We buy equipment for a group of small food and household-goods packers. Their staff stack cartons by hand, and we want a collaborative palletizing cell that each member can set beside its own line.

1. Lift cartons of up to 25 kg, with a working radius of 1600 mm. The smallest carton is 330 x 260 x 235 mm.
2. Stack six cartons a minute.
3. Serve two pallets in turn, one on each side. Fill a 1200 x 1000 mm pallet, 120 mm high, completely to 2100 mm above the floor. The bays must also accept 1200 x 1200 mm pallets. Pallet trucks need free floor under both.
4. Take cartons from a conveyor 750 mm high, in front of the cell.
5. Without pallets, cover no more than 1900 x 1700 mm of floor and weigh no more than 400 kg. Bolting to the floor is allowed.
6. Run from one 230 V, 16 A single-phase socket and works air at 6 bar through 8 mm tube.
7. Keep hold of the carton if mains or air fails.
8. Members add their own scanners, light curtains or gates: provide for at least two, each able to bring the cell to a protective stop (ISO 10218-1).
9. Where a moving part comes to rest above the fixed housing, leave fingers 25 mm (ISO 13854).
10. Members change grippers: the tool face follows ISO 9409-1-50-4-M6.
11. Work two shifts indoors, at 10 to 35 °C, in cardboard dust.
12. We expect 150 cells a year, at no more than EUR 40,000 each.
13. The maker is a machine builder with its own sheet-metal and machining shop. Its deburring tumbler takes pieces up to 300 mm long, and this volume won't pay for die-casting or injection moulds.

## Design

**The corner carton sets the geometry**

Two pallets flank the machine. I allow 425 mm from the arm's vertical axis to each pallet, because the turning shoulder will sweep about 320 mm. On a 1200 x 1000 pallet the far corner carton's centre then lies 508 mm back and 1295 mm out, or 1391 mm from the axis. The arm must hold level cups there at 355 mm above the floor for the first layer, and at 2100 mm for the last.

A gantry would reach this easily, but its posts must straddle both pallets, more than 2000 mm, against a limit of 1900. An arm between the pallets stays inside the limit.

**Why the arm rides on a lift**

The links are 770 and 827 mm, the tool axis stands 110 mm aside, and the cups hang 382 mm below the wrist. On a fixed column, the best shoulder height is midway, about 1610 mm. Top and bottom layers are then both reached only to 1342 mm, 49 short of the corner. Longer links would load a shoulder that has little torque to spare.

With 520 mm of lift the shoulder moves from 1235 to 1755 mm. Level cups reach about 1520 mm at the first layer and 1426 at the top. With 50 mm of lift-off over the last layer they still reach 1399. That layer is filled from the outside in, so that the arm passes over the layer below.

Cartons stay level, so five joints are enough. A sixth would add a reducer, motor, brake and board that the price has to carry.

**A T on the floor**

A full base plate would lie under the pallets and block the trucks. The base is therefore a T: a crossbar 1505 mm long and a stem 820 mm wide, welded from S235 tube. The stem's beams are 60 x 120 x 3 mm, the crossbar's tube 100 x 100 x 3. Four feet have 18 mm holes for M16 anchors, which replace ballast and help with the mass limit.

**Torque, joint by joint**

At full stretch the carton alone puts 25 x 9.81 x 1.597 = 392 N m on the shoulder. With the arm and gripper I estimate 700 N m, and 300 at the elbow.

- Shoulder: the motor gives 6 N m x 160 x 0.75 = 720 N m without pause, but its drive holds the mean of any ten seconds under 30 A, or about 515 N m, so it can hold the 700 only for seconds; the brake takes over after 2 s at rest. The reducer's peak is 841.
- Elbow: 3.1 x 160 x 0.75 = 372 N m; peak 484.
- Base: its axis is vertical, so it only accelerates the load, with 340 N m rated. Its crossed rollers take 849 N m of tilt. The controller keeps that moment below 800.
- Wrist: a carton's centre hangs 0.5 m below it. At 3 m/s², the highest ramp that the controller allows, this asks 25 x 3 x 0.5 = 37.5 N m of 52 rated.
- Roll: the carton hangs on its axis, so its 52 N m serve to turn it.

The shoulder and elbow reducers are rated for 382 and 178 N m at full life, so steady work at full reach shortens their life, and the worst cycle asks a mean of 455 and 225. Larger units don't fit the housings. This stays open: the life over two shifts has to be worked out, and if it is too short, the housings must grow.

Base and shoulder share one housing, wrist and roll another. With the elbow's housing and the barrel behind it, four sand-casting patterns serve all six A356 castings. Milling them from solid would waste most of the metal, and die-casting tools are ruled out. Seats are bored afterwards. The links are drawn aluminium tubes, 110 x 4 and 88.9 x 3 mm, bonded and screwed to turned ends. Even 800 N m puts only 800,000 / 34,000 = 24 MPa in the larger tube, clear of its screw holes, against a yield of 240. Fatigue at the holes has still to be worked out.

**Holding up 117 kg**

The lift carries about 117 kg, or 1150 N. A 1 kW servo drives a 25 x 10 ball screw by a 1.5:1 toothed belt: 3.2 x 1.5 x 0.9 x 2π / 0.010 = 2.7 kN. The belt could break, so a second brake sits on the screw itself. The load turns the screw with 1150 x 0.010 / 2π = 1.8 N m, and that brake holds 3.5.

The column is a 160 mm square tube on two size 25 rails. Its carriages stand 216 mm apart, so 800 N m puts 800 / 0.216 / 2 = 1.85 kN on each, against 26.5 kN rated. The seats for rails and carriages are milled and ground. The mast is machined on its own and then screwed into its welded stand, so that welding can't warp the seats.

**Fingers at the roof**

The cable box, battery box and conduit holder come down with the column. Over a flat roof at 1050 mm they would stop 6 to 8 mm above it. Stopping the lift 24 mm higher would cut the travel to 496 mm and the reach at the first layer by 8 mm. I sink the roof by 24 mm instead. The lowest rigid piece stops 30 mm above the well's floor, and 27 when the lift rests on its steel pads. Behind the well, the flexible air conduit still sags to about 3 mm above the roof. Around the column the gap is 2 mm, which no finger enters.

**Gripping cardboard**

Two extruded bars carry 32 bellows cups, all of which land on the smallest carton. With a 32 mm effective lip and 60 kPa of vacuum they hold 32 x 804 mm² x 0.06 = 1540 N, six times the heaviest carton. Each cup has a restrictor, so one open cup doesn't lose the load.

The valve feeds the ejectors when power is off, and flaps in the ejectors keep the vacuum when air fails. The tool face has four M6 on a 50 mm circle, a 31.5 mm recess and a 63 mm rim.

**Power, cables and stops**

Arm supply, lift servo and control supply together give about 3300 W at full load: 3300 / 230 = 14.3 A, before their losses. Power and data climb through an energy chain and a smooth riser, then run through the joints' hollow shafts. The large joints' 17 mm bore passes a power plug 16.6 mm across its corners. Air follows a conduit outside the arm, where it is easy to replace.

A safety relay takes three outside devices. It has all axes ramp down, then opens two contactors in series. All brakes close without power.

**Sheet metal without tools**

The cabinet is 1.5 mm DC01, laser-cut and bent, which needs no dies of its own at 150 a year. Its large outer sheets don't fit the tumbler, so their edges are brushed. Smaller aluminium and steel pieces are turned, milled or laser-cut. Reducers, motors, brakes, rails, screw, switchgear and cups are bought.

**Assembly and service**

The base is welded first, then take their places the mast, the column with its drive, the roof well, the cabinet, the arm's foot, the front cover, the arm and the gripper. Each joint is built on the bench as a cartridge. The front cover's roof is open to the rear, so it comes off at any height of the lift. The electrics' door is 504 mm wide, but a stack stands only 225 mm from the cabinet, so that bay must be empty before the door opens fully.

**Check against the brief**

1. 25 kg: to be tested at full reach, where the estimated 700 N m leave only 3 % below the shoulder motor's 720. If the weighed arm asks more, it must be made lighter. Radius: met, √(1597² + 110²) = 1601 mm to the tool axis. A forearm of 825 mm would reach 1599, 1 mm short, and spare the shoulder less than 1 N m.
2. Six a minute: to be tested. A 2.7 m swing at 1.6 m/s with 0.8 s ramps takes 2.5 s, so there and back leaves half of the ten seconds for picking and placing.
3. 1200 x 1000 to 2100 mm: met only with the pallet exactly in place, as 8 mm are to spare at lift-off, 1399 mm against 1391; the bays need stops that hold it there. Trucks have free floor, as the base ends 15 mm beside the pallets and 3 mm in front of them. The bays accept 1200 x 1200, but the far corner is out of reach, and so is the outer row near the top.
4. Conveyor at 750 mm: met. With the lift down, the cups reach 1595 mm at the carton's top, 985 mm up, and it waits 1250 from the axis.
5. Floor: met, 1716 x 1505 mm over the feet against 1900 x 1700. Mass: met by estimate, about 300 kg of 400, to be weighed.
6. Mains: to be tested, as losses come on top of 14.3 A when both supplies and the lift servo are fully loaded; above 16 A, the controller must limit them together. Air: to be tested, as the ejectors are made for 6 bar and the lines to them lose some; if the vacuum suffers, ejectors for less pressure must go in.
7. Carton held through a failure: provided for, to be tested on porous board, where the vacuum must last until the carton is set down.
8. Safety devices: met, three two-channel inputs where two are asked. The arm has no safe force limit of its own, so people share its room only during a protective stop.
9. Fingers: met under the rigid pieces that the lift lowers, 27 mm at worst; missed under the air conduit, which is flexible but leaves 3 mm or less. Before release the conduit must be led at least 25 mm above the roof, however the base turns and also with the lift on its steel pads. What has to be worked out is a guide that takes up its slack over the base's whole turn. A whole hand has no room anywhere there, so the devices of point 8 must be placed to stop the lift before anyone can reach the roof.
10. Tool face: met in its screws, dowel hole, recess and rim. The 84 mm tool flange is turned down to the standard's 63 mm there.
11. Two shifts, heat and dust: to be tested. Joints are sealed and the cabinet's vents have filters, but fine dust can enter by the gap round the column, which needs a brush seal. The heat in joints and cabinet at 35 °C has to be worked out.
12. Price: not costed; parts and hours must be priced against EUR 40,000 before release. Five joints, shared housings, sand casting and bent sheet serve it. The volume suits these processes.
13. Shop limits: met for moulds; there are no die-casting or injection moulds. Inner pieces over the tumbler's 300 mm, such as back plate, partition, door stop and mast cheeks, must be brushed like the outer sheets.

One more weak spot: a drive fault at speed with a full carton may make the wrist's brake slip, so the carton can swing on a little before it stops. How far has to be measured before release. The manual adds that length to the distance that the members' scanners, light curtains and gates must keep from the cell.

The model doesn't have four changes yet: the bays' stops, the column's brush seal, the inner pieces' brushed edges and the conduit's guide. Its air conduit still sags to 3 mm or less above the roof.

design.py (build123d, millimetres) builds the pieces and their assembly, and ends with product, the parts list, where each made piece names the folder of its shop programs. Its other words: bodies: what moves as one, the first standing still; joins: how the copies of a body hold; joints: a tree, each at 0 in the pose drawn; stops: copies that meet at the end of a range; couples: gears, screws, belts and cables; cables: drawn only; order: each copy with the way it comes from, and how far; show: about six seconds of the product at work; beside: lies by the product; carries: the load of its use; yearly: how many are made in a year; spec: the ratings, loads, sizes and flows of such a product; drives: what moves each axis; tools: tool points with their payload. Part 1 of 6:

FILE: design.py
"""Collaborative carton palletizer, 25 kg at 1600 mm: T base, cabinet with lift column, five-joint arm, vacuum gripper."""

import math
from contextlib import contextmanager
from dataclasses import dataclass
from types import SimpleNamespace as Sizes

from build123d import *


# ---------------------------------------------------------------- Axes and pose
# The origin is on the floor under the lift axis; the crossbar lies toward -x, the door toward -y.
STROKE = 520  # lift travel
SHOULDER_Z = 1235
UPPER_ARM, FOREARM = 770, 827
SWING, UPPER_PITCH, FORE_PITCH, TOOL_TURN = -14.5, 51, -11.8, 6
PAYLOAD = 25

# ---------------------------------------------------------------- Base
BASE_FRONT, BASE_REAR, DECK_Z, FLOOR_GAP = -780, 776, 130, 6
BAR_LENGTH, BAR_DEPTH, BAR_SHEET, BAR_TUBE = 1505, 250, 3, 100
BAR_REAR = BASE_FRONT + BAR_DEPTH
BEAM_FRONT = BASE_FRONT + BAR_SHEET + BAR_TUBE  # the side beams run on under the cover to the crossbar's tube
BAR_HOLE_Y, BAR_HOLE_Z = (410, 510), 83
BAR_SMALL_HOLE, BAR_TOP_HOLES, BAR_END_HOLE = 8, [(40, 45), (40, 120)], 15  # in the cover's top, from its front; in each end, from its upper rear corner
STEM_WIDTH, DECK_T, DECK_INSET = 820, 4, 6
BEAM_W, BEAM_H, BEAM_WALL, BEAM_R = 60, 120, 3, 6
MEMBER_X = (-230, 100)  # cross members under the lift
PAD_W, PAD_T, PAD_LENGTH, PAD_BOLT_Y = 50, 15, 330, (-70, -25, 25, 70)
FOOT_W, FOOT_H, FOOT_REACH, FOOT_PAD_T, FOOT_UPRIGHT_T, FOOT_SOLE_T = 60, 70, 80, 10, 12, 8
FOOT_BOLTS = [(x, z) for x in (-14, 14) for z in (26, 54)]
ANCHOR_HOLE, ANCHOR_AT, SOLE_CHAMFER = 18, 56, 12  # for M16 floor anchors

# ---------------------------------------------------------------- Cabinet
SHEET, BEND_R, SKIRT = 1.5, 1.5, 20
EDGE_BREAK, BRUSHED_FROM = 0.3, 20  # on cut edges that a hand meets; on a sheet, those over this length
CAB_FRONT, CAB_REAR, CAB_TOP, CAB_HALF = -292, 758, 1050, 200
CAB_CHAMFER, CAB_SLOPE, SEAM_X, SEAM_GAP = 26, 240, 103, 1
PARTITION_X, HAND_HOLE, PARTITION_HOLES = 175, 60, [(y, z) for y in (-170, 170) for z in (230, 840)]
GROMMETS = Sizes(partition=(35, 28), bus=(16, 12), riser=(35, 31))  # hole and bore
DOOR_X0, DOOR_X1, DOOR_Z0, DOOR_Z1, DOOR_SLOPE = 207, 711, 169, 1014, 211
DOOR_GAP = 3
DOOR_DEPTH, DOOR_FOAM, LOCK_GRIP, CAM_T = 15, 2, 18, 4
HINGE_X, HINGE_Z = DOOR_X0 - DOOR_GAP / 2, (273, 845)
HINGE_H, HINGE_LEAF, HINGE_T, HINGE_OUT, HINGE_BOLT = 50, 24, 4, 6, (16, 14)
LOCK_X, LOCK_Z = 666, (254, 658)
LOCK_CAM, CAM_W, CAM_RAMP, CAM_WASHER = 44, 18, (1.5, 18), (15, 5.3, 1.2)  # the ramp's depth and angle
LOCK_FLATS = 20  # keep the barrel from turning in the door
BARREL_M, PANEL_HOLE, KEY_NOTCH = 22, 22.5, (3.3, 13)  # operators to IEC 60947-5-1; width of the key notch, and its reach from the centre
# Fittings through a wall: thread, across flats, nose, stand-out, bore
FITTINGS = Sizes(gland=(20, 24, 20, 30, 0), mains=(20, 24, 20, 22, 10), loop=(25, 29, 26, 26, 0), socket=(16, 19, 12, 16, 0), union=(16, 19, 14, 14, 8),
                 conduit=(25, 28, 27, 30, 21))
# Nuts: thread, across flats, height
NUTS = Sizes(lock=(BARREL_M, 27, 5), lamp=(BARREL_M, 28, 5), gland=(20, 24, 4), socket=(16, 19, 4), conduit=(25, 29, 4), screen=(4, 7, 3.2), earth=(6, 10, 5.2))
CONTACTS = Sizes(button=(30, 45), isolator=(48, 70))  # width and depth behind the panel
VENT, VENT_X, VENT_Z, INLET_Z, FAN, FAN_T, FAN_PITCH = 140, 285, 937, 230, 120, 38, 105
LAMP_X, LAMP_Y, ISOLATOR_Z = 365, 100, 575
PANEL_W, PANEL_H, PANEL_T = 350, 310, 3
SCREEN_W, SCREEN_H, SCREEN_UP, SCREEN_STUD = 272, 213, 34, (132, 80)
BUTTON_X, BUTTON_UP = Sizes(stop=-120, start=-40, reset=40, release=120), -108
AIR_UNIT_Z, AIR_UNIT_OUT, AIR_UNIT_BOLT, AIR_UNIT_HALF, ELBOW_DROOP = 485, 42, 20, 74, 30
G_QUARTER = Sizes(d=13.16, lead=1.337)  # pipe thread G1/4
SOCKET_Y, GLAND_Z, SOCKET_Z, MAINS_Z = 122, (398, 450), (250, 296, 340), 172
# The roof is sunk under all that comes down with the column: on the lift's stop pads, floor and rim leave fingers 25 or more (ISO 13854)
WELL = Sizes(x0=-274, x1=128, half=152, depth=24, rim=24, bolt_y=135, dowel=6, dowel_hole=6.4)
WELL_Z = CAB_TOP - WELL.depth
TONGUE_X, TONGUE_Y = SEAM_X - 15, WELL.half + 9  # front and rear roof locate the middle panels by a tongue on each side of the well
ROOF_BOLT_Y, ROOF_BOLT_X = 166, Sizes(front=(-122,), middle=(-55, 45), rear=(116,))
SKIRT_BOLT_X = Sizes(front=(-272, -125), middle=(-55, 55), rear=(150, 430, 700))
SKIRT_BOLT_Y, END_BOLT_Y = CAB_HALF + 12, (-100, 100)
PLATE_X, PLATE_Z, PLATE_W, PLATE_H, PLATE_T, PLATE_POST = 450, 485, 460, 610, 2, 20  # back plate
RAIL_UP, DIN_LENGTH = 200, 400  # top-hat rail to EN 60715
# Switchgear on the rail: place, width, height, depth
RAIL_GEAR = Sizes(breaker=(-181, 36, 85, 70), contactor=(-139, 45, 80, 85), relay=(-56, 22.5, 100, 115), supply=(-22, 40, 125, 113), fuse=(9, 18, 85, 70), safe=(28, 18, 85, 70),
                  terminals=(118, 154, 50, 45))
CONTACTOR_PITCH = 47
BACKUP_RAIL = Sizes(x=125, up=-215, length=170)  # a second rail, for what keeps controls and brakes alive without mains
BACKUP_GEAR = Sizes(battery=(105, 123, 124, 119), converter=(187, 32, 125, 102))
# Ways of the terminal strip. Each feeds through from below to above, with a deck for each core; only the ways of one rail are bridged
WAYS = Sizes(mains=(0, 1), earth=2, plus=3, minus=4, safe=5, can=6, control=(7, 8, 9), start=10, reset=11, lamps=(12, 13))
EARTH_BAR, EARTH_STUD = Sizes(at=(135, 135), length=90, w=10, h=12, foot=3, ways=6, pitch=10), 12
# Units screwed to the back plate: place across and up, width, height, depth
PLATE_GEAR = Sizes(supply=(-130, -70, 127, 295, 41), drive=(5, 0, 55, 170, 160), controller=(135, -20, 150, 200, 60), resistor=(5, -200, 40, 140, 20))

# ---------------------------------------------------------------- Lift
PLATE, GUIDE_PLATE, SEAT_T = 12, 15, 12  # mast and carrier are of the thicker plate; the seats of rails and carriages are milled and ground down to SEAT_T
REBATE, SEAT_CLEAR, CLAMP_HOLE = GUIDE_PLATE - SEAT_T, 2, 7  # depth of a seat; room beside a rail or carriage; holes that hold the plates on the mill
MAST_FOOT_Z = DECK_Z + PAD_T
MAST_Z0, CROWN_T = MAST_FOOT_Z + PLATE, 10
MAST_Z1 = WELL_Z - SHEET - CROWN_T
COLUMN, COLUMN_WALL, COLUMN_R, COLUMN_FLOOR_Z = 160, 3, 6, 315
HEAD, HEAD_T, HEAD_TOP, HEAD_BOLT, HEAD_DOWEL = 176, 20, 1060, 68, 72
RAIL = Sizes(y=108, z0=170, length=840, w=23, h=22, waist=16.6, pitch=60, holes=14, height=40)
BLOCK = Sizes(z=(220, 436), w=48, length=84, steel=58, gap=5.5, bolt=17.5)
CARRIER_X = COLUMN / 2
MAST_X, MAST_HALF, CHEEK_T = CARRIER_X + SEAT_T + RAIL.height, 145, 4
CHEEK_X0, CHEEK_X1, CHEEK_TOE, CROWN_FRONT = -115, -60, -240, -135
BUFFER_D, BUFFER_H, BUFFER_Y = 20, 15, 118
OVERRUN, STOP_D, STOP_Y = 3, 16, 94  # the lower buffers give this much, and then the carrier stands on steel
CARRIER_Z0, CARRIER_Z1, CARRIER_HALF = MAST_Z0 + BUFFER_H, MAST_Z1 - BUFFER_H - STROKE, 135
HEEL_BOLT_Y, CHEEK_BOLT_Z = (-110, -40, 40, 110), range(185, 991, 115)
CROWN_M, CROWN_BOLT_Y = 8, range(-85, 86, 34)  # class 10.9, in the mast's full thickness: they hold the upper buffers against the drive's peak
SENSOR_Y, SENSOR_Z = 72, (190, 981)
DRIVE_Z, POST_D, POSTS = 200, 22, [(x, y) for x in (-235, 10) for y in (-96, 96)]
DRIVE_TOP = DRIVE_Z + PLATE
SCREW_D, LEAD, SCREW_LENGTH, JOURNAL, SCREW_END = 25, 10, 630, 20, 17
NUT = Sizes(d=40, length=85, flange=62, t=12, flats=48, pcd=51, angles=(0, 45, 135, 180, 225, 315))
THRUST = Sizes(od=47, race=33.5, w=28, shoulder=7, body=104, grip=10, pcd=80, pilot=56, bore=40, cover=8, cover_grip=3.6)
SPACER_D, LOCK_NUT_H, SLINGER = 28, 10, Sizes(d=60, t=2, length=26)
# The 117 kg on the lift put 1.8 N m on the screw. Its brake is sprung for twice that, and no more, so that it stops the arm at 5 m/s2
SCREW_BRAKE = Sizes(d=103, length=42.8, pcd=90, hole=5.3, sleeve=9, disc=77, disc_t=7, armature=6, bore=40, hub=30, hub_length=20, key=6, torque=3.5)
# Up the screw's journal: lock nut, in the open under the drive plate; spacer, bearings, spacer, brake hub, slinger, shoulder
BEARING_Z = DRIVE_Z + THRUST.shoulder
LOCK_NUT_Z, COVER_Z = BEARING_Z - THRUST.cover - LOCK_NUT_H, BEARING_Z + THRUST.w
BRAKE_Z = COVER_Z + THRUST.cover
SCREW_Z = BRAKE_Z + SCREW_BRAKE.hub_length + SLINGER.length
PULLEY = Sizes(face=20, length=28, hub=36, flange=1.5, rim=3, key_at=16, set_screw=24)
BELT = Sizes(pitch=5, w=15, teeth=105, small=24, large=36, z=LOCK_NUT_Z - 2 - PULLEY.face / 2)
SERVO = Sizes(size=80, length=175, flange=12, pilot=70, pcd=90, shaft=19, out=40, torque=3.2, peak=9.6, slide=2)
KEY_LENGTH, SERVO_KEY, SCREW_KEY = 20, 6, 5
VALVE_BODY = Sizes(half=36, w=34, h=22, coil=29, inlet=-16, vacuum=0, blow=16, twin=2.6, bolt=29)  # places of its ports; the blow-off port takes two tubes
VALVE_AT, LOOP_AT, LOOP_D, LOOP_OUT, HOLDER_OUT = (-132, -80), (-30, 780), 26, 22, 19
RISER = Sizes(d=28, wall=2.5, z0=476, hole=42, shelf=(-220, 56))  # rigid pipe under the cable box; the hole round its grommet in the roof's well, and the corner of the crown's shelf under that
CORE_6, CORE_2_5, LINK_D, BLOW_D = 4.4, 2.7, 3, 4  # diameters of 6 and 2.5 mm2 ETFE cores, of the link cable, 6 x 0.14 mm2, and of a blow-off tube
STRANDS = Sizes(plus=(CORE_6, -6.8, 1), minus=(CORE_6, 6.8, 1), link=(LINK_D, 0, -1.5), signal=(4, 0, -6.8), air=(8, 0, 5),  # in the energy chain: diameter and place
                near_blow=(BLOW_D, 5.2, -4.6), far_blow=(BLOW_D, -5.2, -4.6))

# ---------------------------------------------------------------- Arm
GAP, PLAY, FOOT_PLAY = 3, 0.04, 0.15  # between two housings; off a spigot that slips into its bore; off the foot's pilot
JOURNAL_PRESS, SEAL_GRIP, SEAL_SQUEEZE = 0.006, 2, 0.4  # interference of a ground journal, k5, and of a lip ring's bore; how far its lip is bent
FLOAT, WAVE = 0.02, 1.2  # play of a floating bearing's outer ring; fitted height of the wave washer behind it
TUBE_PRESS, RING_PRESS, STEADY_PRESS = 0.04, 0.02, 0.012  # interference of a turned cable tube in its flange and ring; of the ground seats of motor ring and steady
BUSH_WALL = 0.65  # of the silicone bush round a motor lead
GEAR_EFFICIENCY, BUS_VOLTS = 0.75, 48  # of a sealed strain wave unit under load
ARM_PLATE_T, ARM_FOOT_D, ARM_FOOT_PILOT, ARM_FOOT_BORE, ARM_FOOT_PCD = 20, 170, 116, 100, 140
ARM_FOOT_Z = HEAD_TOP + ARM_PLATE_T
BOX = Sizes(x0=-230, x1=-HEAD / 2, y0=-70, y1=125, z0=1058, z1=1108, lip=22, bolt_x=(-205, -115), cable_z=1094, conduit=(103, 1084), loop=(-190, 87))
BOX_PLATE_T, BOX_PLATE_EDGE = 3, 11  # the box's front plate, and how far its corner screws stand from the edges
SPARE = Sizes(w=46, h=26, out=18, flange=(68, 30, 3), bolt=29)  # rectangular socket in that plate
BATTERY_CASE = Sizes(w=76, low=-12, high=28, depth=18, bolt=31, inset=7)

# Sockets take the next piece's spigot and hold it by a ring of countersunk screws
ODD_PITCH = 5  # two screws of each ring stand so many degrees aside, so that the pieces go together one way only
SOCKET_148 = Sizes(od=168, d=148, depth=17, m=6, count=12, screw=20, thread=12)
SOCKET_122 = Sizes(od=142, d=122, depth=15, m=5, count=8, screw=20, thread=12)
SOCKET_112 = Sizes(od=132, d=112, depth=15, m=5, count=8, screw=20, thread=12)
SOCKET_76 = Sizes(od=90, d=76, depth=12, m=4, count=8, screw=12, thread=6.5)

# Brake, encoders and drive board behind the motor; joints of size 40 and 32 share them
# The cable tube passes the bus plugs: XT60 (16.6 across its corners) and XT30 (11). Its steady is a bearing 6704 or 6702 in the rotor shaft
REAR_30 = Sizes(name="30", journal=30, bearing=42, shield=10, bore=23, tube=20, tube_stock=22, tube_bore=17, steady=27, hub=29, flats=27, end=26,
                brake=84, brake_t=20, brake_m=4, brake_screw=25, pcd=72, ring=44, ring_t=4, reader=(12, 22), reader_m=2.5, reader_screw=12,
                standoff=12, board=100, board_hole=24, notch=(44, -21, 7), pegs=(), core=CORE_6, lead=3.4,
                power=Sizes(inner=25.5, outer=33, pitch=7.2, plus=-1, plug=11, h=4.2), motor=Sizes(x=-36.5, pitch=6, plug=9.5, h=4), link=(13, -26),
                posts=((-18.5, 30), (-3, -19), (-17.5, -31)))
REAR_20 = Sizes(name="20", journal=25, bearing=37, shield=10, bore=17.5, tube=15, tube_stock=16, tube_bore=12, steady=21, hub=24, flats=22, end=21,
                brake=56, brake_t=14, brake_m=3, brake_screw=16, pcd=45, ring=30, ring_t=3, reader=(9, 16), reader_m=2, reader_screw=10,
                standoff=10, board=68, board_hole=14, notch=(27, -17, 5), pegs=((-18.3, 0),), core=CORE_2_5, lead=1.7,
                power=Sizes(inner=15, outer=23, pitch=5, plus=1, plug=6, h=2.6), motor=Sizes(x=-23, pitch=3, plug=8, h=2.4), link=(10.5, -23.5), posts=())
# A post in the cap presses a gap pad on each half bridge of a drive board 30: 1.3 K/W for the three together, or 13 K at 27 A and 27 K at 41 A
POST = Sizes(d=16, glue=0.1, recess=1.5, flat=84, pad=3, squeezed=2.7, dent=(6, 0.9))  # flat: of the cap's floor; dent: what the transistors press into the pad
BEARING_W, STEADY_W, BOARD_T = 7, 4, 1.6
# All sockets are on the side of the cap. Power, motor and link plugs lie flat: above are the places of their mouths, the pitch of their poles,
# the side of the plus pole, how far the plug stands out, and the height of its leads. Brake and encoder plugs stand upright, at these angles
LINK = Sizes(step=(7, 9.5), mouth=2.5, plug=3, h=2.2, pitch=1.25, wire=1)  # JST GH; step: from the inner link socket to the outer one; wire: a single lead in its plug
LINK_PINS = ("SAFE", "SAFE", "CANH", "CANL", "BACKUP", "GND")
BRAKE_ANGLE, ENCODER_ANGLE, SMALL_PLUG_H, SMALL_LEAD = 53, 210, 7, 1.5
BEND = 3.2  # least bend radius of a cable, in diameters


def joint_size(**sizes):
    """One size of joint. z = 0 is the reducer's seat, +z its output, +x the branch; the depths follow from the parts' lengths."""
    j = Sizes(**sizes)
    j.shaft_z = -j.gear.depth - 0.5
    j.stack_z = j.shaft_z - j.shaft.t - j.shaft.m - 1 - j.motor.ends
    j.shield_z = j.stack_z - j.motor.stack - j.motor.ends - 2
    j.brake_z = j.shield_z - j.rear.shield
    j.ring_z = j.brake_z - j.rear.brake_t
    j.board_z = j.ring_z - j.rear.standoff
    j.lead_z = j.stack_z - j.motor.stack - j.motor.ends / 2
    j.tube_end = j.ring_z - 2 * j.rear.ring_t - 1.5
    j.skirt = j.gear.out - 1
    j.steady_end = j.shield_z + STEADY_W
    j.flange_h = GAP + j.into.depth - 1
    return j


# The three sizes of joint
# The elbow's brake has the large one's body with fewer springs: 480 N m at the joint, 1.6 times the hanging load and within its reducer's peak
# The brakes of wrist and roll are sprung for 160 N m at the joint: they hold more than the drive gives, and slip below the reducer's momentary limit
LARGE = joint_size(
    name="40", neck=174, barrel=182, offset=10, axis=56, reach=104, rim=144, wall=9.5, ring=22, skirt_gap=2, cap_m=3, socket=SOCKET_148, into=SOCKET_148, rear=REAR_30,
    gear=Sizes(od=164, t=14, pcd=152, m=6, screw=25, body=140, depth=40, out=30, bore=46, shaft=55, face=118, out_pcd=100, out_count=12, out_m=8, web=10, moment=849, grams=(5236, 1540, 660)),
    motor=Sizes(od=115, stack=35, ends=6.5, inner=87, bore=72, rim=2.8, torque=6, amps=50, rpm=3200, grams=(849, 370, 514)),
    shaft=Sizes(flange=94, t=4, pcd=84, m=4, screw=10), sleeve=Sizes(od=123, flange=139, t=5, pcd=131, m=4, screw=12), brake=Sizes(name="30", torque=8))
MEDIUM = joint_size(
    name="32", neck=146, barrel=158, offset=8, axis=73, reach=88, rim=142, wall=9, ring=20, skirt_gap=2, cap_m=3, socket=SOCKET_112, into=SOCKET_122, rear=REAR_30,
    gear=Sizes(od=136, t=11, pcd=125.5, m=5, screw=20, body=115, depth=32.5, out=25, bore=36, shaft=44, face=97, out_pcd=78, out_count=12, out_m=6, web=8, moment=580, grams=(3060, 900, 400)),
    motor=Sizes(od=85, stack=30, ends=5.5, inner=63, bore=51, rim=2.2, torque=3.1, amps=36, rpm=4000, grams=(410, 170, 249)),
    shaft=Sizes(flange=72, t=4, pcd=62, m=4, screw=10), sleeve=Sizes(od=93, flange=112, t=5, pcd=103, m=4, screw=12), brake=Sizes(name="32", torque=3))
SMALL = joint_size(
    name="20", neck=96, barrel=96, offset=0, blend=3, axis=29, reach=60, rim=100, wall=7.5, ring=13, skirt_gap=1, cap_m=2.5, socket=SOCKET_76, into=SOCKET_76, rear=REAR_20,
    gear=Sizes(od=88, t=7, pcd=81, m=3, screw=12, body=74, depth=25.5, out=19, bore=21, shaft=26, face=62, out_pcd=46, out_count=8, out_m=4, web=6, moment=187, grams=(938, 276, 120)),
    motor=Sizes(od=54, stack=18, ends=3.5, inner=39, bore=30, rim=1.8, torque=0.8, amps=12.5, rpm=5600, grams=(145, 32, 68)),
    shaft=Sizes(flange=44, t=3, pcd=37, m=3, screw=8), sleeve=Sizes(od=60, flange=73, t=3.5, pcd=66.5, m=3, screw=8), brake=Sizes(name="20", torque=1))
LIP_DEPTH, LIP_STEP, CORD, CAP_SCREWS = 7, 1.5, 1.5, 3  # seat of the caps
BARREL = Sizes(barrel=150, offset=0, axis=0, blend=3, wall=9, rim=100, step=55, front=82, reach=92, cap_m=3, socket=SOCKET_122, nose=SOCKET_112)
# Caps: housing, height, wall, width of the cooling grooves
CAPS = Sizes(base=(LARGE, 42, 4, 0), shoulder=(LARGE, 22, 4.5, 5), elbow=(MEDIUM, 20, 4, 3), barrel=(BARREL, 20, 2.5, 0), wrist=(SMALL, 15, 2.5, 2))
CAP_SLOPE, CAP_GROOVES, O_RING_Z, O_RING_W = 5, 6, -2.5, 2
UPPER_TUBE = Sizes(name="Upper", od=110, wall=4, holder=94, turn=0)  # turn: of the far end's ring of screws
FORE_TUBE = Sizes(name="Forearm", od=88.9, wall=3, holder=78, turn=180)
LAP, LAP_WALL, LAP_SCREWS, LAP_GAP = 40, 6, 6, 0.5  # bonded lap inside a tube; the gap on the diameter takes the epoxy and the drawn bore's scatter
# Tube ends: socket, tube, flange diameter, flange thickness, length of the cone
TUBE_ENDS = Sizes(shoulder=(SOCKET_148, UPPER_TUBE, 166, 12, 14), elbow=(SOCKET_112, UPPER_TUBE, 130, 6, 8), root=(SOCKET_112, FORE_TUBE, 126, 6, 12), wrist=(SOCKET_76, FORE_TUBE, 90, 4, 2))
UPPER_Y = -(LARGE.reach + GAP + LARGE.skirt + LARGE.axis)
TOOL_Y = -(SMALL.axis + SMALL.skirt + GAP + SMALL.reach)
UPPER_SPAN = (LARGE.reach + sum(TUBE_ENDS.shoulder[3:]), UPPER_ARM - MEDIUM.reach - sum(TUBE_ENDS.elbow[3:]))
FORE_SPAN = (BARREL.front + sum(TUBE_ENDS.root[3:]), FOREARM - SMALL.reach - sum(TUBE_ENDS.wrist[3:]))
UPPER_BANDS, FORE_BANDS, BAND_W, CONDUIT_D = (204, 594), (155, 700), 18, 21

# ---------------------------------------------------------------- Gripper
TOOL = Sizes(od=84, h=30, face=63, step=8, pcd=50, recess=31.5, dowel=6)  # tool flange to ISO 9409-1-50-4-M6
STEM = Sizes(d=30, length=205, flange=63, t=20, step=38, step_h=44, pcd=18, bore=10, clips=(88, 156), clip_at=30)
GRIP_PLATE = Sizes(length=130, w=154, t=8, recess=2, bolt_x=(-52, 52), bolt_y=(32, 68))
# The bars are extruded
BAR = Sizes(length=300, w=76, h=40, y=50, top=5, bottom=7, side=3, boss=10, rib=(9, 14), bolt=(32.5, 14.5), block=12.5, inlet=18, port=11, grip=8.5, gasket=1, squeezed=0.8,
            grooves=(12, 20, 28), blow=-108, switch=-78)
CUP = Sizes(d=37, h=50, pitch=38, count=8, thread=9.73, lead=0.907, hexagon=3)  # G1/8
EJECTOR = Sizes(d=20, length=130, nose=8, seat=6, play=1.2, wall=2, ring_at=2.5)  # with its seat, end play and exhaust tube
SILENCER = Sizes(d=15.9, bore=12, length=182)  # lines the exhaust tube; it is open right through, as the ejector bears no back pressure
RING_LEAD_IN = Sizes(length=2, angle=15)  # in the exhaust tube, after ISO 3601-2: its mouth is 0.5 wider than the fitted O-ring

# ---------------------------------------------------------------- What it works on
PALLET = Sizes(length=1045, w=910, h=120, slats=10, gap=18, t=20, runner=40)
CARTON = (330, 260, 235)
CARTONS_AT = ((-45, -1138), (343, -1150))

# ---------------------------------------------------------------- Screws
PITCH = {2: 0.4, 2.5: 0.45, 3: 0.5, 4: 0.7, 5: 0.8, 6: 1, 8: 1.25, 10: 1.5, 12: 1.75}
TAP_DRILL = {2: 1.6, 2.5: 2.05, 3: 2.5, 4: 3.3, 5: 4.2, 6: 5, 8: 6.8, 10: 8.5, 12: 10.2}
CLEARANCE = {2: 2.4, 2.5: 2.9, 3: 3.4, 4: 4.5, 5: 5.5, 6: 6.6, 8: 9, 10: 11, 12: 13.5}
HEAD_D = {2: 3.8, 2.5: 4.5, 3: 5.5, 4: 7, 5: 8.5, 6: 10, 8: 13, 10: 16, 12: 18}
KEY = {2: 1.5, 2.5: 2, 3: 2.5, 4: 3, 5: 4, 6: 5, 8: 6, 10: 8, 12: 10}
SUNK_HEAD, SUNK_BY, CLINCH_HOLE = 2.24, 0.4, 5.4

UP, DOWN = (Align.CENTER, Align.CENTER, Align.MIN), (Align.CENTER, Align.CENTER, Align.MAX)
FLIP, CUT = Rot(180, 0, 0), Mode.SUBTRACT
X, Y, Z = Vector(1, 0, 0), Vector(0, 1, 0), Vector(0, 0, 1)


# ================================================================ Helpers
def frame(origin, x, z):
    return Plane(origin, x_dir=x, z_dir=z).location


def polar(r, angle):
    return r * math.cos(math.radians(angle)), r * math.sin(math.radians(angle))


def circle_of(pcd, count, z=0, start=0):
    """Places on a bolt circle."""
    return [Pos(*polar(pcd / 2, start + 360 * k / count), z) for k in range(count)]


def round_about(d, count, z=0, start=None):
    """Places round a cylinder, each looking outward."""
    start = 180 / count if start is None else start
    return [Rot(0, 0, start + 360 * k / count) * Pos(d / 2, 0, z) * Rot(0, 90, 0) for k in range(count)]


def clocked(d, count, z):
    """Places round a cylinder as before, but the two beside +x stand further apart."""
    return [Rot(0, 0, ODD_PITCH * ((k == 0) - (k == count - 1))) * at for k, at in enumerate(round_about(d, count, z))]


def corners_of(x, y, z=0):
    return [Pos(a * x, b * y, z) for a in (-1, 1) for b in (-1, 1)]


def on(at, places):
    return [at * place for place in places]


def lifted(places, z):
    return [place * Pos(0, 0, z) for place in places]


def behind(places, t):
    """The same places on the far face of a wall."""
    return [place * Pos(0, 0, -t) * FLIP for place in places]


def section(*points, edge=0.5):
    """Half section of a round piece from (diameter, z) points; square outside corners are chamfered by edge, or by a point's third size."""
    spots = [Vector(p[0] / 2, 0, p[1]) for p in points]
    turn = sum(a.cross(b).Y for a, b in zip(spots, spots[1:] + spots[:1]))
    outline = []
    for k, spot in enumerate(spots):
        back, ahead = spots[k - 1] - spot, spots[(k + 1) % len(spots)] - spot
        size = points[k][2] if len(points[k]) > 2 else min(edge, back.length / 3, ahead.length / 3)
        if size and spot.X and ahead.cross(back).Y * turn > 0 and abs(back.normalized().dot(ahead.normalized())) < 0.1:
            outline += [spot + back.normalized() * size, spot + ahead.normalized() * size]
        else:
            outline.append(spot)
    return Face(Wire.make_polygon(outline))


def ring(od, bore, z0, z1, edge=0):
    return section((bore, z0), (od, z0), (od, z1), (bore, z1), edge=edge)


def strip(points, t=SHEET, r=BEND_R):
    """Section of a bent sheet: the points follow one face, and the metal lies on their left."""
    line = [Vector(*p) for p in points]
    left = [Z.cross((b - a).normalized()) for a, b in zip(line, line[1:])]
    other = [p + (a + b) * (t / (1 + a.dot(b))) for p, a, b in zip(line, left[:1] + left, left + left[-1:])]
    face = Face(Wire.make_polygon(line + other[::-1]))
    for k in range(1, len(line) - 1):
        outer, inner = (line[k], other[k]) if left[k - 1].cross(left[k]).Z > 0 else (other[k], line[k])
        for corner, radius in ((outer, r + t), (inner, r)):
            face = face.fillet_2d(radius, [face.vertices().sort_by_distance(corner)[0]])
    return face


def flange(plane, start, end, height):
    """Bends a flange up along the edge of a flat that lies on the plane, left of the line from start to end."""
    a, b = plane.from_local_coords(Vector(*start)), plane.from_local_coords(Vector(*end))
    along, bend = (b - a).normalized(), BEND_R + SHEET
    across = Plane(a + along * 0.5, x_dir=along.cross(plane.z_dir), z_dir=-along)
    extrude(across * strip([(-1, 0), (bend, 0), (bend, height)]), amount=(b - a).length - 1, dir=along)


def brushed(piece, welded=lambda at: False):
    """A sheet or tube too large for the tumbler, with its long cut edges broken on both faces. Deburring brushes round them; drawn as a chamfer"""
    def square(edge):
        a, b = (face.normal_at(edge @ 0.5) for face in part.faces() if any(edge.is_same(other) for other in face.edges()))
        return abs(a.dot(b)) < 0.1

    with BuildPart() as part:
        add(piece)
        chamfer([edge for edge in part.edges() if edge.length > BRUSHED_FROM and square(edge) and not welded(edge @ 0.5)], EDGE_BREAK)
    return part.part


def block(x0, x1, y0, y1, z0, z1, mode=Mode.ADD):
    with Locations(((x0 + x1) / 2, (y0 + y1) / 2, (z0 + z1) / 2)):
        Box(abs(x1 - x0), abs(y1 - y0), abs(z1 - z0), mode=mode)


def pins(places, d, length, mode=Mode.ADD):
    """Cylinders that stand on the places, or reach below them if the length is negative."""
    with Locations(*places):
        Cylinder(d / 2, abs(length), align=UP if length > 0 else DOWN, mode=mode)


@dataclass
class Bore:
    """A machined hole, as the hole table of a piece lists it."""
    kind: str
    at: Location
    d: float
    depth: float
    through: bool = True
    top: float = 0
    pitch: float = 0
    spare: float = 0


HOLE_TABLE = []


def drilled(places, d, depth, kind="drill", through=True):
    pins(lifted(places, 1), d, -depth - 1, CUT)
    HOLE_TABLE.extend(Bore(kind, at, d, depth, through) for at in places)


def tapped(places, m, depth, through=False, pitch=0, bottoming=False):
    """Threads at their major diameter; a blind one is drilled three pitches deeper, or half that for a bottoming tap where a bore lies close behind it."""
    pitch = pitch or PITCH[m]
    spare = pitch * (1.5 if bottoming else 3)
    pins(lifted(places, 1), m, -depth - 1, CUT)
    if not through:
        pins(places, TAP_DRILL.get(m, round(m - pitch, 1)), -depth - spare, CUT)
    HOLE_TABLE.extend(Bore("tap", at, m, depth, through, pitch=pitch, spare=spare) for at in places)


def countersunk(places, m, depth):
    top = SUNK_HEAD * m + 2 * SUNK_BY
    pins(places, CLEARANCE[m], -depth, CUT)
    with Locations(*lifted(places, 0.2)):
        Cone(m / 2, top / 2 + 0.2, (top - m) / 2 + 0.2, align=DOWN, mode=CUT)
    HOLE_TABLE.extend(Bore("sink", at, CLEARANCE[m], depth, top=top) for at in places)


def counterbored(places, m, depth, head_depth):
    drilled(places, CLEARANCE[m], depth)
    drilled(places, HEAD_D[m] + 1, head_depth, "flat", through=False)


def threads(places, m, depth, male=False, pitch=0):
    """Threads of a bought part, for the product's list."""
    return [{"male": male, "d": m, "pitch": pitch or PITCH[m], "from": at.position, "to": (at * Pos(0, 0, -depth)).position} for at in places]


# ================================================================ Standard parts
def key_socket(top, across, depth):
    extrude(Plane.XY.offset(top) * Face(Wire.make_polygon([polar(across / math.sqrt(3), 60 * k) for k in range(6)])), amount=depth, dir=-Z, mode=CUT)


def make_cap_screw(m, length):
    with BuildPart() as screw:
        revolve(section((0, -length), (m, -length, 0.1 * m), (m, 0), (HEAD_D[m], 0, 0), (HEAD_D[m], m, 0.08 * m), (0, m)), Axis.Z)
        key_socket(m, KEY[m], 0.55 * m)
    return screw.part


def make_sunk_screw(m, length):
    with BuildPart() as screw:
        revolve(section((0, -length), (m, -length, 0.1 * m), (m, -(SUNK_HEAD - 1) * m / 2), (SUNK_HEAD * m, 0), (0, 0)), Axis.Z)
        key_socket(0, {3: 2, 4: 2.5, 5: 3, 6: 4, 8: 5}[m], 0.44 * m)
    return screw.part


def make_button_screw(m, length):
    with BuildPart() as screw:
        revolve(section((0, -length), (m, -length, 0.1 * m), (m, 0), (1.9 * m, 0, 0), (1.9 * m, 0.08 * m), (1.5 * m, 0.36 * m), (0.9 * m, 0.55 * m), (0, 0.55 * m)), Axis.Z)
        key_socket(0.55 * m, {3: 2, 4: 2.5, 5: 3}[m], 0.35 * m)
    return screw.part


def make_hex_bolt(m, length):
    with BuildPart() as bolt:
        with BuildSketch():
            RegularPolygon(HEAD_D[m] / 2, 6, major_radius=False)
        extrude(amount=0.66 * m)
        revolve(section((0, -length), (m, -length, 0.1 * m), (m, 0, 0), (0, 0)), Axis.Z)
    return bolt.part


def make_set_screw(m, length):
    with BuildPart() as screw:
        revolve(section((0, -length), (m, -length, 0.12 * m), (m, 0, 0), (0, 0)), Axis.Z)
        key_socket(0, m / 2, length / 2)
    return screw.part


def make_nut(m, across, height):
    with BuildPart() as nut:
        with BuildSketch():
            RegularPolygon(across / 2, 6, major_radius=False)
            Circle(m / 2, mode=CUT)
        extrude(amount=height)
    return nut.part


def make_stop_nut():
    """M5 with a nylon insert."""
    with BuildPart() as nut:
        add(make_nut(5, 8, 4.7))
        revolve(section((5, 4.7), (7.5, 4.7), (6.4, 6.2), (5, 6.2), edge=0), Axis.Z)
    return nut.part


def make_weld_stud():
    with BuildPart() as stud:
        revolve(section((0, 0), (14, 0), (14, 1), (6, 1), (6, EARTH_STUD, 0.6), (0, EARTH_STUD), edge=0), Axis.Z)
    return stud.part


def make_clinch_nut():
    with BuildPart() as nut:
        revolve(section((4, -0.9), (CLINCH_HOLE, -0.9), (CLINCH_HOLE, 0), (7.9, 0), (7.9, 2), (4, 2), edge=0), Axis.Z)
    return nut.part


def make_ring(od, bore, length, edge=0.3):
    """Dowels, bushes, bearing rings and other plain rounds, standing on z = 0."""
    with BuildPart() as part:
        revolve(ring(od, bore, 0, length, edge), Axis.Z)
    return part.part


def make_o_ring(bore):
    with BuildPart() as seal:
        Torus((bore + CORD) / 2, CORD / 2)
    return seal.part


def make_standoff(length):
    with BuildPart() as standoff:
        with BuildSketch():
            RegularPolygon(2.75, 6, major_radius=False)
        extrude(amount=length)
        pins([Pos()], 3, -5)
        pins([Pos(0, 0, length)], 3, -6, CUT)
    return standoff.part


def make_key(w):
    """Parallel key to DIN 6885 A; it lies along z and looks toward +x."""
    with BuildPart() as key:
        with BuildSketch(Plane.YZ):
            SlotOverall(KEY_LENGTH, w, rotation=90)
        extrude(amount=w / 2, both=True)
    return key.part


# ================================================================ Base
def make_beam(length, mitres=()):
    """Rectangular tube from x = 0, with the named ends mitred toward -y."""
    with BuildPart() as beam:
        with BuildSketch(Plane.YZ):
            RectangleRounded(BEAM_W, BEAM_H, BEAM_R)
            RectangleRounded(BEAM_W - 2 * BEAM_WALL, BEAM_H - 2 * BEAM_WALL, BEAM_R - BEAM_WALL, mode=CUT)
        extrude(amount=length)
        if "start" in mitres:
            split(bisect_by=Plane((0, BEAM_W / 2, 0), z_dir=(1, 1, 0)))
        if "end" in mitres:
            split(bisect_by=Plane((length, BEAM_W / 2, 0), z_dir=(-1, 1, 0)))
    return beam.part


def make_side_beam():
    return make_beam(BASE_REAR - BEAM_FRONT, ["end"])


def make_rear_beam():
    return make_beam(STEM_WIDTH, ["start", "end"])


def make_cross_member():
    return make_beam(STEM_WIDTH - 2 * BEAM_W)


def make_square_tube(size, wall, r, length):
    with BuildPart() as tube:
        with BuildSketch():
            RectangleRounded(size, size, r)
            RectangleRounded(size - 2 * wall, size - 2 * wall, r - wall, mode=CUT)
        extrude(amount=length)
    return tube.part


def make_crossbar_tube():
    return make_square_tube(BAR_TUBE, BEAM_WALL, BEAM_R, BAR_LENGTH)


def make_crossbar_cover():
    with BuildPart() as cover:
        outline = strip([(BAR_DEPTH, FLOOR_GAP), (BAR_DEPTH, DECK_Z), (0, DECK_Z), (0, FLOOR_GAP)], BAR_SHEET, BAR_SHEET)
        extrude(Plane.XZ * outline, amount=BAR_LENGTH / 2, both=True)
        block(BAR_DEPTH - 2 * BAR_SHEET, BAR_DEPTH, -STEM_WIDTH / 2, STEM_WIDTH / 2, 0, DECK_Z, CUT)  # the stem enters here
        pins([frame((0, side * y, BAR_HOLE_Z), Y, -X) for y in BAR_HOLE_Y for side in (-1, 1)], 12, -BAR_SHEET, CUT)
        pins([Pos(*hole, DECK_Z) for hole in BAR_TOP_HOLES], BAR_SMALL_HOLE, -BAR_SHEET, CUT)
    return cover.part


def at_deck_seam(at):
    """Where the crossbar's cover is butt-welded to the deck."""
    return at.X > BAR_DEPTH / 2 and abs(at.Y) < STEM_WIDTH / 4


def make_crossbar_end():
    w, h = BAR_DEPTH - 2 * BAR_SHEET, DECK_Z - BAR_SHEET - FLOOR_GAP
    with BuildPart() as plate:
        with BuildSketch():
            Polygon((0, 0), (w, 0), (w, h - BAR_SHEET), (w - BAR_SHEET, h), (BAR_TUBE, h), (BAR_TUBE, h - BAR_TUBE), (0, h - BAR_TUBE), align=None)
            with Locations((w - BAR_END_HOLE, h - BAR_END_HOLE)):
                Circle(BAR_SMALL_HOLE / 2, mode=CUT)
        extrude(amount=BAR_SHEET)
    return plate.part


def skirt_bolts(part, sides=(-1, 1)):
    """Where a part of the cabinet is screwed to the deck."""
    places = [Pos(x, side * SKIRT_BOLT_Y, DECK_Z + SHEET) for x in getattr(SKIRT_BOLT_X, part) for side in sides]
    return places + [Pos(CAB_FRONT - SKIRT_BOLT_Y + CAB_HALF, y, DECK_Z + SHEET) for y in END_BOLT_Y if part == "front"]


def make_deck():
    with BuildPart() as deck:
        block(BAR_REAR - 2 * BAR_SHEET, BASE_REAR - DECK_INSET, DECK_INSET - STEM_WIDTH / 2, STEM_WIDTH / 2 - DECK_INSET, -DECK_T, 0)
        tapped(lifted([at for part in vars(SKIRT_BOLT_X) for at in skirt_bolts(part)], -DECK_Z - SHEET), 4, DECK_T, through=True)
    return deck.part


def make_mast_pad():
    with BuildPart() as pad:
        Box(PAD_W, PAD_LENGTH, PAD_T, align=UP)
        tapped([Pos(0, y, PAD_T) for y in PAD_BOLT_Y], 10, PAD_T, through=True)
    return pad.part


def make_foot_pad():
    with BuildPart() as pad:
        block(-FOOT_W / 2, FOOT_W / 2, FLOOR_GAP + BEAM_R, FOOT_H, 0, FOOT_PAD_T)
        tapped([Pos(x, y, FOOT_PAD_T) for x, y in FOOT_BOLTS], 8, FOOT_PAD_T, through=True)
    return pad.part


def make_foot_upright():
    with BuildPart() as upright:
        block(-FOOT_W / 2, FOOT_W / 2, FOOT_SOLE_T, FOOT_H, 0, FOOT_UPRIGHT_T)
        drilled([Pos(x, y, FOOT_UPRIGHT_T) for x, y in FOOT_BOLTS], CLEARANCE[8], FOOT_UPRIGHT_T)
    return upright.part


def make_foot_sole():
    with BuildPart() as sole:
        block(FOOT_PAD_T, FOOT_REACH, -FOOT_W / 2, FOOT_W / 2, 0, FOOT_SOLE_T)
        chamfer(sole.edges().filter_by(Axis.Z).group_by(Axis.X)[-1], SOLE_CHAMFER)
        pins([Pos(ANCHOR_AT, 0)], ANCHOR_HOLE, FOOT_SOLE_T, CUT)
    return sole.part


# ================================================================ Lift
MAST_FACE = frame((MAST_X, 0, 0), -Y, -X)  # across, up, toward the column
CARRIER_FACE = frame((CARRIER_X, 0, 0), -Y, -X)
CHEEK_FACE = frame((0, MAST_HALF, 0), X, -Y)
MAST_BOLTS = [Pos(x, y, MAST_Z0) for x in MEMBER_X for y in PAD_BOLT_Y]
BUFFERS = [Pos(CARRIER_X + PLATE / 2, side * BUFFER_Y) for side in (-1, 1)]

HARD_STOPS = [Pos(CARRIER_X + PLATE / 2, side * STOP_Y) for side in (-1, 1)]
RAIL_HOLES = [Pos(0, RAIL.length / 2 + (k - (RAIL.holes - 1) / 2) * RAIL.pitch) for k in range(RAIL.holes)]
RAILS = [Pos(side * RAIL.y, RAIL.z0) for side in (-1, 1)]
BLOCKS = [Pos(side * RAIL.y, z) for side in (-1, 1) for z in BLOCK.z]
BLOCK_BOLTS = corners_of(BLOCK.bolt, BLOCK.bolt)
SENSORS = [Pos(SENSOR_Y, z) for z in SENSOR_Z]
RAIL_SEAT, BLOCK_SEAT = RAIL.y - RAIL.w / 2 - SEAT_CLEAR, RAIL.y - BLOCK.w / 2 - SEAT_CLEAR  # where the seats begin; they run out at the plates' edges
MAST_CLAMPS = [Pos(side * SENSOR_Y, (MAST_Z0 + MAST_Z1) / 2 + z) for side in (-1, 1) for z in (-360, -120, 120, 360)]
CARRIER_CLAMPS = [Pos(side * (BLOCK_SEAT - 14), z) for side in (-1, 1) for z in (BLOCK.z[0], COLUMN_FLOOR_Z - 20)]
HEEL_BOLTS = [Pos(MAST_X + SEAT_T / 2, y) for y in HEEL_BOLT_Y]  # in the mast's lower edge
CROWN_BOLTS = [Pos(MAST_X + SEAT_T - GUIDE_PLATE / 2, y) for y in CROWN_BOLT_Y]
CHEEK_BOLTS = [frame((side * MAST_HALF, z, -SEAT_T / 2), Y, X * side) for side in (-1, 1) for z in CHEEK_BOLT_Z]  # in the mast's edges
NUT_BOLTS = [Pos(*polar(NUT.pcd / 2, angle)) for angle in NUT.angles]
HEAD_DOWELS = [Pos(side * HEAD_DOWEL, 0) for side in (-1, 1)]
SERVO_BOLTS = circle_of(SERVO.pcd, 4, start=45)
HOUSING_BOLTS, BRAKE_BOLTS, FACE_BOLTS = circle_of(THRUST.pcd, 4, start=45), circle_of(SCREW_BRAKE.pcd, 3, start=90), circle_of(SCREW_BRAKE.pcd, 3, start=30)
VALVE_TAP = frame((VALVE_BODY.vacuum, VALVE_BODY.w / 2, VALVE_BODY.h / 2), X, Y)  # in the ejectors' outlet
VALVE_BOLTS = [Pos(side * VALVE_BODY.bolt, 0) for side in (-1, 1)]
BELT_R = [teeth * BELT.pitch / math.tau for teeth in (BELT.small, BELT.large)]
BELT_RUN = BELT.pitch * (BELT.teeth - (BELT.small + BELT.large) / 2) / 2
BELT_SPAN = BELT_RUN - (BELT_R[1] - BELT_R[0]) ** 2 / (2 * BELT_RUN)  # between the pulleys' axes
SERVO_SLOTS = on(Pos(-BELT_SPAN, 0), SERVO_BOLTS)
SERVO_PULLEY, SCREW_PULLEY = Pos(-BELT_SPAN, 0, BELT.z - PULLEY.face / 2), Pos(0, 0, BELT.z + PULLEY.face / 2) * FLIP  # the screw's has its hub down, clear of the lock nut
BELT_SENSOR = Pos(-BELT_SPAN / 2, sum(BELT_R) / 2)  # over the edge of a free span
FLOOR_VENTS = [Pos(0, side * 55, PLATE) for side in (-1, 1)]
WELL_BOLTS = [Pos(x, side * WELL.bolt_y) for row in vars(ROOF_BOLT_X).values() for x in row for side in (-1, 1)]
WELL_DOWELS = [Pos(0, side * WELL.bolt_y) for side in (-1, 1)]


def roof_bolts(part, sides=(-1, 1)):
    return [Pos(x, side * ROOF_BOLT_Y, CAB_TOP) for x in getattr(ROOF_BOLT_X, part) for side in sides]


def make_mast_foot():
    with BuildPart() as foot:
        with BuildSketch():
            with Locations(((MEMBER_X[0] - PAD_W / 2 + MAST_X + 2 * PLATE) / 2, 0)):
                RectangleRounded(MAST_X + 2 * PLATE - MEMBER_X[0] + PAD_W / 2, 2 * (MAST_HALF + PLATE), 20)
            with Locations((-110, 0)):
                RectangleRounded(170, 200, 25, mode=CUT)
            SlotCenterPoint((-30, 0), (0, 0), 70, mode=CUT)  # the screw's pulley is drawn off through this
        extrude(amount=-PLATE)
        drilled(lifted(MAST_BOLTS, -MAST_Z0), CLEARANCE[10], PLATE)
        drilled(HEEL_BOLTS, CLEARANCE[6], PLATE)
        tapped([Pos(*post) for post in POSTS], 8, PLATE, through=True)
        tapped(BUFFERS + HARD_STOPS, 6, PLATE, through=True)
    return foot.part


def make_mast():
    """Machined on its own, and then screwed between the cheeks of the welded stand; z = 0 is the rails' seat."""
    with BuildPart() as mast:
        with BuildSketch(Plane.XY.offset(REBATE)):
            with Locations((0, (MAST_Z0 + MAST_Z1) / 2)):
                Rectangle(2 * MAST_HALF, MAST_Z1 - MAST_Z0)
                with GridLocations(0, 270, 1, 3):
                    RectangleRounded(110, 220, 25, mode=CUT)
        extrude(amount=-GUIDE_PLATE)
        for side in (-1, 1):
            block(side * RAIL_SEAT, side * MAST_HALF, MAST_Z0, MAST_Z1, 0, REBATE, CUT)
        drilled(lifted(MAST_CLAMPS, REBATE), CLAMP_HOLE, GUIDE_PLATE)
        tapped([rail * hole for rail in RAILS for hole in RAIL_HOLES], 6, SEAT_T, through=True)
        tapped(lifted(SENSORS, REBATE), 12, GUIDE_PLATE, through=True, pitch=1)
        tapped([frame((y, MAST_Z1, GUIDE_PLATE / 2 - SEAT_T), X, Y) for y in CROWN_BOLT_Y], CROWN_M, 14)
        tapped(CHEEK_BOLTS, 6, 14)
        tapped([frame((y, MAST_Z0, -SEAT_T / 2), X, -Y) for y in HEEL_BOLT_Y], 6, 15)
    return mast.part


def make_mast_cheek():
    with BuildPart() as cheek:
        with BuildSketch():
            rear = MAST_X + 1.5 * PLATE  # the toe carries the tipping moment to the front bolts
            Polygon((CHEEK_TOE, MAST_Z0), (rear, MAST_Z0), (rear, MAST_Z1), (CHEEK_X1, MAST_Z1), (CHEEK_X0, MAST_Z0 + 60), (CHEEK_TOE, MAST_Z0 + 20), align=None)
            with Locations((35, (MAST_Z0 + MAST_Z1) / 2 + 20)), GridLocations(0, 200, 1, 4):
                RectangleRounded(90, 140, 30, mode=CUT)
        extrude(amount=-CHEEK_T)
        drilled([Pos(*LOOP_AT)], CLEARANCE[4], CHEEK_T)
        drilled([Pos(MAST_X + SEAT_T / 2, z) for z in CHEEK_BOLT_Z], CLEARANCE[6], CHEEK_T)
    return cheek.part


def make_mast_crown():
    """Carries the upper buffers and the roof's well; its shelf guides the riser."""
    with BuildPart() as crown:
        with BuildSketch():
            inner, outer, rear = HEAD / 2 + 4, MAST_HALF + CHEEK_T, MAST_X + 2 * PLATE
            Polygon((CROWN_FRONT, -outer), (rear, -outer), (rear, outer), (RISER.shelf[0], outer), RISER.shelf, (-inner, RISER.shelf[1]), (-inner, inner),
                    (inner, inner), (inner, -inner), (CROWN_FRONT, -inner), align=None)
            fillet(vertices(), 5)
            with Locations(BOX.loop):
                Circle(GROMMETS.riser[0] / 2, mode=CUT)
        extrude(amount=-CROWN_T)
        countersunk(CROWN_BOLTS, CROWN_M, CROWN_T)
        tapped(BUFFERS, 6, CROWN_T, through=True)
        tapped(WELL_BOLTS, 5, CROWN_T, through=True)
        drilled(WELL_DOWELS, WELL.dowel, CROWN_T, "ream")
    return crown.part


def rail_outline(play=0):
    w, waist, h = RAIL.w / 2 + play, RAIL.waist / 2 + play, RAIL.h + play
    half = [(w, 0), (w, 7), (waist, 10), (waist, 14), (w, 17), (w, h)]
    return Plane.XZ * Face(Wire.make_polygon(half + [(-x, z) for x, z in half[::-1]]))


def make_rail():
    with BuildPart() as rail:
        extrude(rail_outline(), amount=RAIL.length, dir=Y)
        pins(RAIL_HOLES, 7, RAIL.h, CUT)
        pins(lifted(RAIL_HOLES, RAIL.h), 11, -9, CUT)
    return rail.part


def make_carriage():
    with BuildPart() as carriage:
        block(-BLOCK.w / 2, BLOCK.w / 2, -BLOCK.steel / 2, BLOCK.steel / 2, BLOCK.gap, RAIL.height)
        block(1 - BLOCK.w / 2, BLOCK.w / 2 - 1, -BLOCK.length / 2, BLOCK.length / 2, BLOCK.gap, RAIL.height - 2)
        extrude(rail_outline(0.03), amount=BLOCK.length, both=True, mode=CUT)
        pins(lifted(BLOCK_BOLTS, RAIL.height), 6, -10, CUT)
    return carriage.part


def make_column():
    return make_square_tube(COLUMN, COLUMN_WALL, COLUMN_R, HEAD_TOP - HEAD_T - COLUMN_FLOOR_Z - PLATE)


def make_column_floor():
    with BuildPart() as floor:
        with BuildSketch():
            RectangleRounded(COLUMN, COLUMN, COLUMN_R)
        extrude(amount=PLATE)
        drilled([Pos(0, 0, PLATE)], NUT.d, PLATE, "bore")
        tapped(lifted(NUT_BOLTS, PLATE), 6, PLATE, through=True)
        drilled(FLOOR_VENTS, 7, PLATE)
    return floor.part


def make_column_head():
    with BuildPart() as head:
        with BuildSketch():
            RectangleRounded(COLUMN, COLUMN, COLUMN_R)
            Circle(ARM_FOOT_BORE / 2, mode=CUT)
        extrude(amount=-HEAD_T)
        tapped(corners_of(HEAD_BOLT, HEAD_BOLT), 12, HEAD_T, through=True)
        drilled(HEAD_DOWELS, 8, HEAD_T, "ream")
    return head.part


def make_carrier():
    """Welded to the column's back; the seats of its four carriages are machined afterwards."""
    with BuildPart() as carrier:
        with BuildSketch():
            notch = COLUMN_FLOOR_Z - 10
            Polygon((-CARRIER_HALF, CARRIER_Z0), (-55, CARRIER_Z0), (-55, notch), (55, notch), (55, CARRIER_Z0), (CARRIER_HALF, CARRIER_Z0),
                    (CARRIER_HALF, CARRIER_Z1), (-CARRIER_HALF, CARRIER_Z1), align=None)
            fillet(vertices(), 6)
            with Locations((0, (notch + CARRIER_Z1) / 2)):
                RectangleRounded(100, 106, 25, mode=CUT)
        extrude(amount=-GUIDE_PLATE)
        for side in (-1, 1):
            block(side * BLOCK_SEAT, side * CARRIER_HALF, CARRIER_Z0, CARRIER_Z1, -GUIDE_PLATE, -SEAT_T, CUT)
        drilled(CARRIER_CLAMPS, CLAMP_HOLE, GUIDE_PLATE)
        drilled([at * bolt for at in BLOCKS for bolt in BLOCK_BOLTS], CLEARANCE[6], SEAT_T)
    return carrier.part


def make_drive_plate():
    with BuildPart() as plate:
        with BuildSketch():
            with Locations((-97, 0)):
                RectangleRounded(316, 228, 15)
            with Locations((-BELT_SPAN, 0)):
                SlotCenterToCenter(2 * SERVO.slide, SERVO.pilot + 0.5, mode=CUT)
        extrude(amount=-PLATE)
        drilled([Pos()], THRUST.pilot, PLATE, "bore")
        drilled([Pos(*post) for post in POSTS], CLEARANCE[8], PLATE)
        tapped(HOUSING_BOLTS, 6, PLATE, through=True)
        tapped([BELT_SENSOR], 12, PLATE, through=True, pitch=1)
        tapped(on(Pos(*VALVE_AT), VALVE_BOLTS), 4, PLATE, through=True)
        with BuildSketch():  # the motor slides in these to tension the belt
            with Locations(*SERVO_SLOTS):
                SlotCenterToCenter(2 * SERVO.slide, CLEARANCE[5])
        extrude(amount=-PLATE, mode=CUT)
        HOLE_TABLE.extend(Bore("slot", at, CLEARANCE[5], PLATE) for at in SERVO_SLOTS)
    return plate.part


def make_drive_post():
    return make_ring(POST_D, CLEARANCE[8], DRIVE_Z - MAST_Z0, 0.5)


def make_thrust_housing():
    """z = 0 lies on the drive plate. The bearings reach down into the pilot, so that the lock nut stands free under the plate."""
    top, seat = COVER_Z - DRIVE_TOP, BEARING_Z - DRIVE_TOP
    with BuildPart() as housing:
        revolve(section((THRUST.bore, -PLATE), (THRUST.pilot - PLAY, -PLATE), (THRUST.pilot - PLAY, 0), (THRUST.body, 0), (THRUST.body, top),
                        (THRUST.od, top), (THRUST.od, seat), (THRUST.bore, seat)), Axis.Z)
        counterbored(lifted(HOUSING_BOLTS, top), 6, top, top - THRUST.grip)
        tapped(lifted(FACE_BOLTS, top), 4, 10)
    return housing.part


def make_thrust_cover():
    """Clamps the bearings' outer rings; the brake's disc rubs on its top."""
    with BuildPart() as cover:
        revolve(ring(THRUST.body, THRUST.bore, 0, THRUST.cover, 0.5), Axis.Z)
        counterbored(lifted(FACE_BOLTS, THRUST.cover), 4, THRUST.cover, THRUST.cover - THRUST.cover_grip)
        tapped(lifted(BRAKE_BOLTS, THRUST.cover), 5, THRUST.cover, through=True)
    return cover.part


def make_bearing_spacer():
    return make_ring(SPACER_D, JOURNAL + PLAY, THRUST.cover)


def make_slinger():
    """Carries the screw's thrust down to the brake's hub; its disc keeps the nut's grease out of the brake."""
    top, under = SLINGER.length, SLINGER.length - SLINGER.t
    with BuildPart() as slinger:
        revolve(section((JOURNAL + PLAY, 0), (SPACER_D, 0), (SPACER_D, under), (SLINGER.d, under), (SLINGER.d, top), (JOURNAL + PLAY, top), edge=0.3), Axis.Z)
    return slinger.part


def make_screw_brake():
    """Armature, and the coil's body with the springs, on three sleeves; z = 0 is the face that the disc rubs on."""
    b = SCREW_BRAKE
    with BuildPart() as brake:
        revolve(ring(b.d, b.bore, b.disc_t, b.length, 1), Axis.Z)
        revolve(ring(b.d, b.d - 4, b.disc_t + b.armature, b.disc_t + b.armature + 0.5), Axis.Z, mode=CUT)  # air gap
        pins(BRAKE_BOLTS, b.sleeve, b.disc_t)
        pins(BRAKE_BOLTS, b.hole, b.length, CUT)
    return brake.part
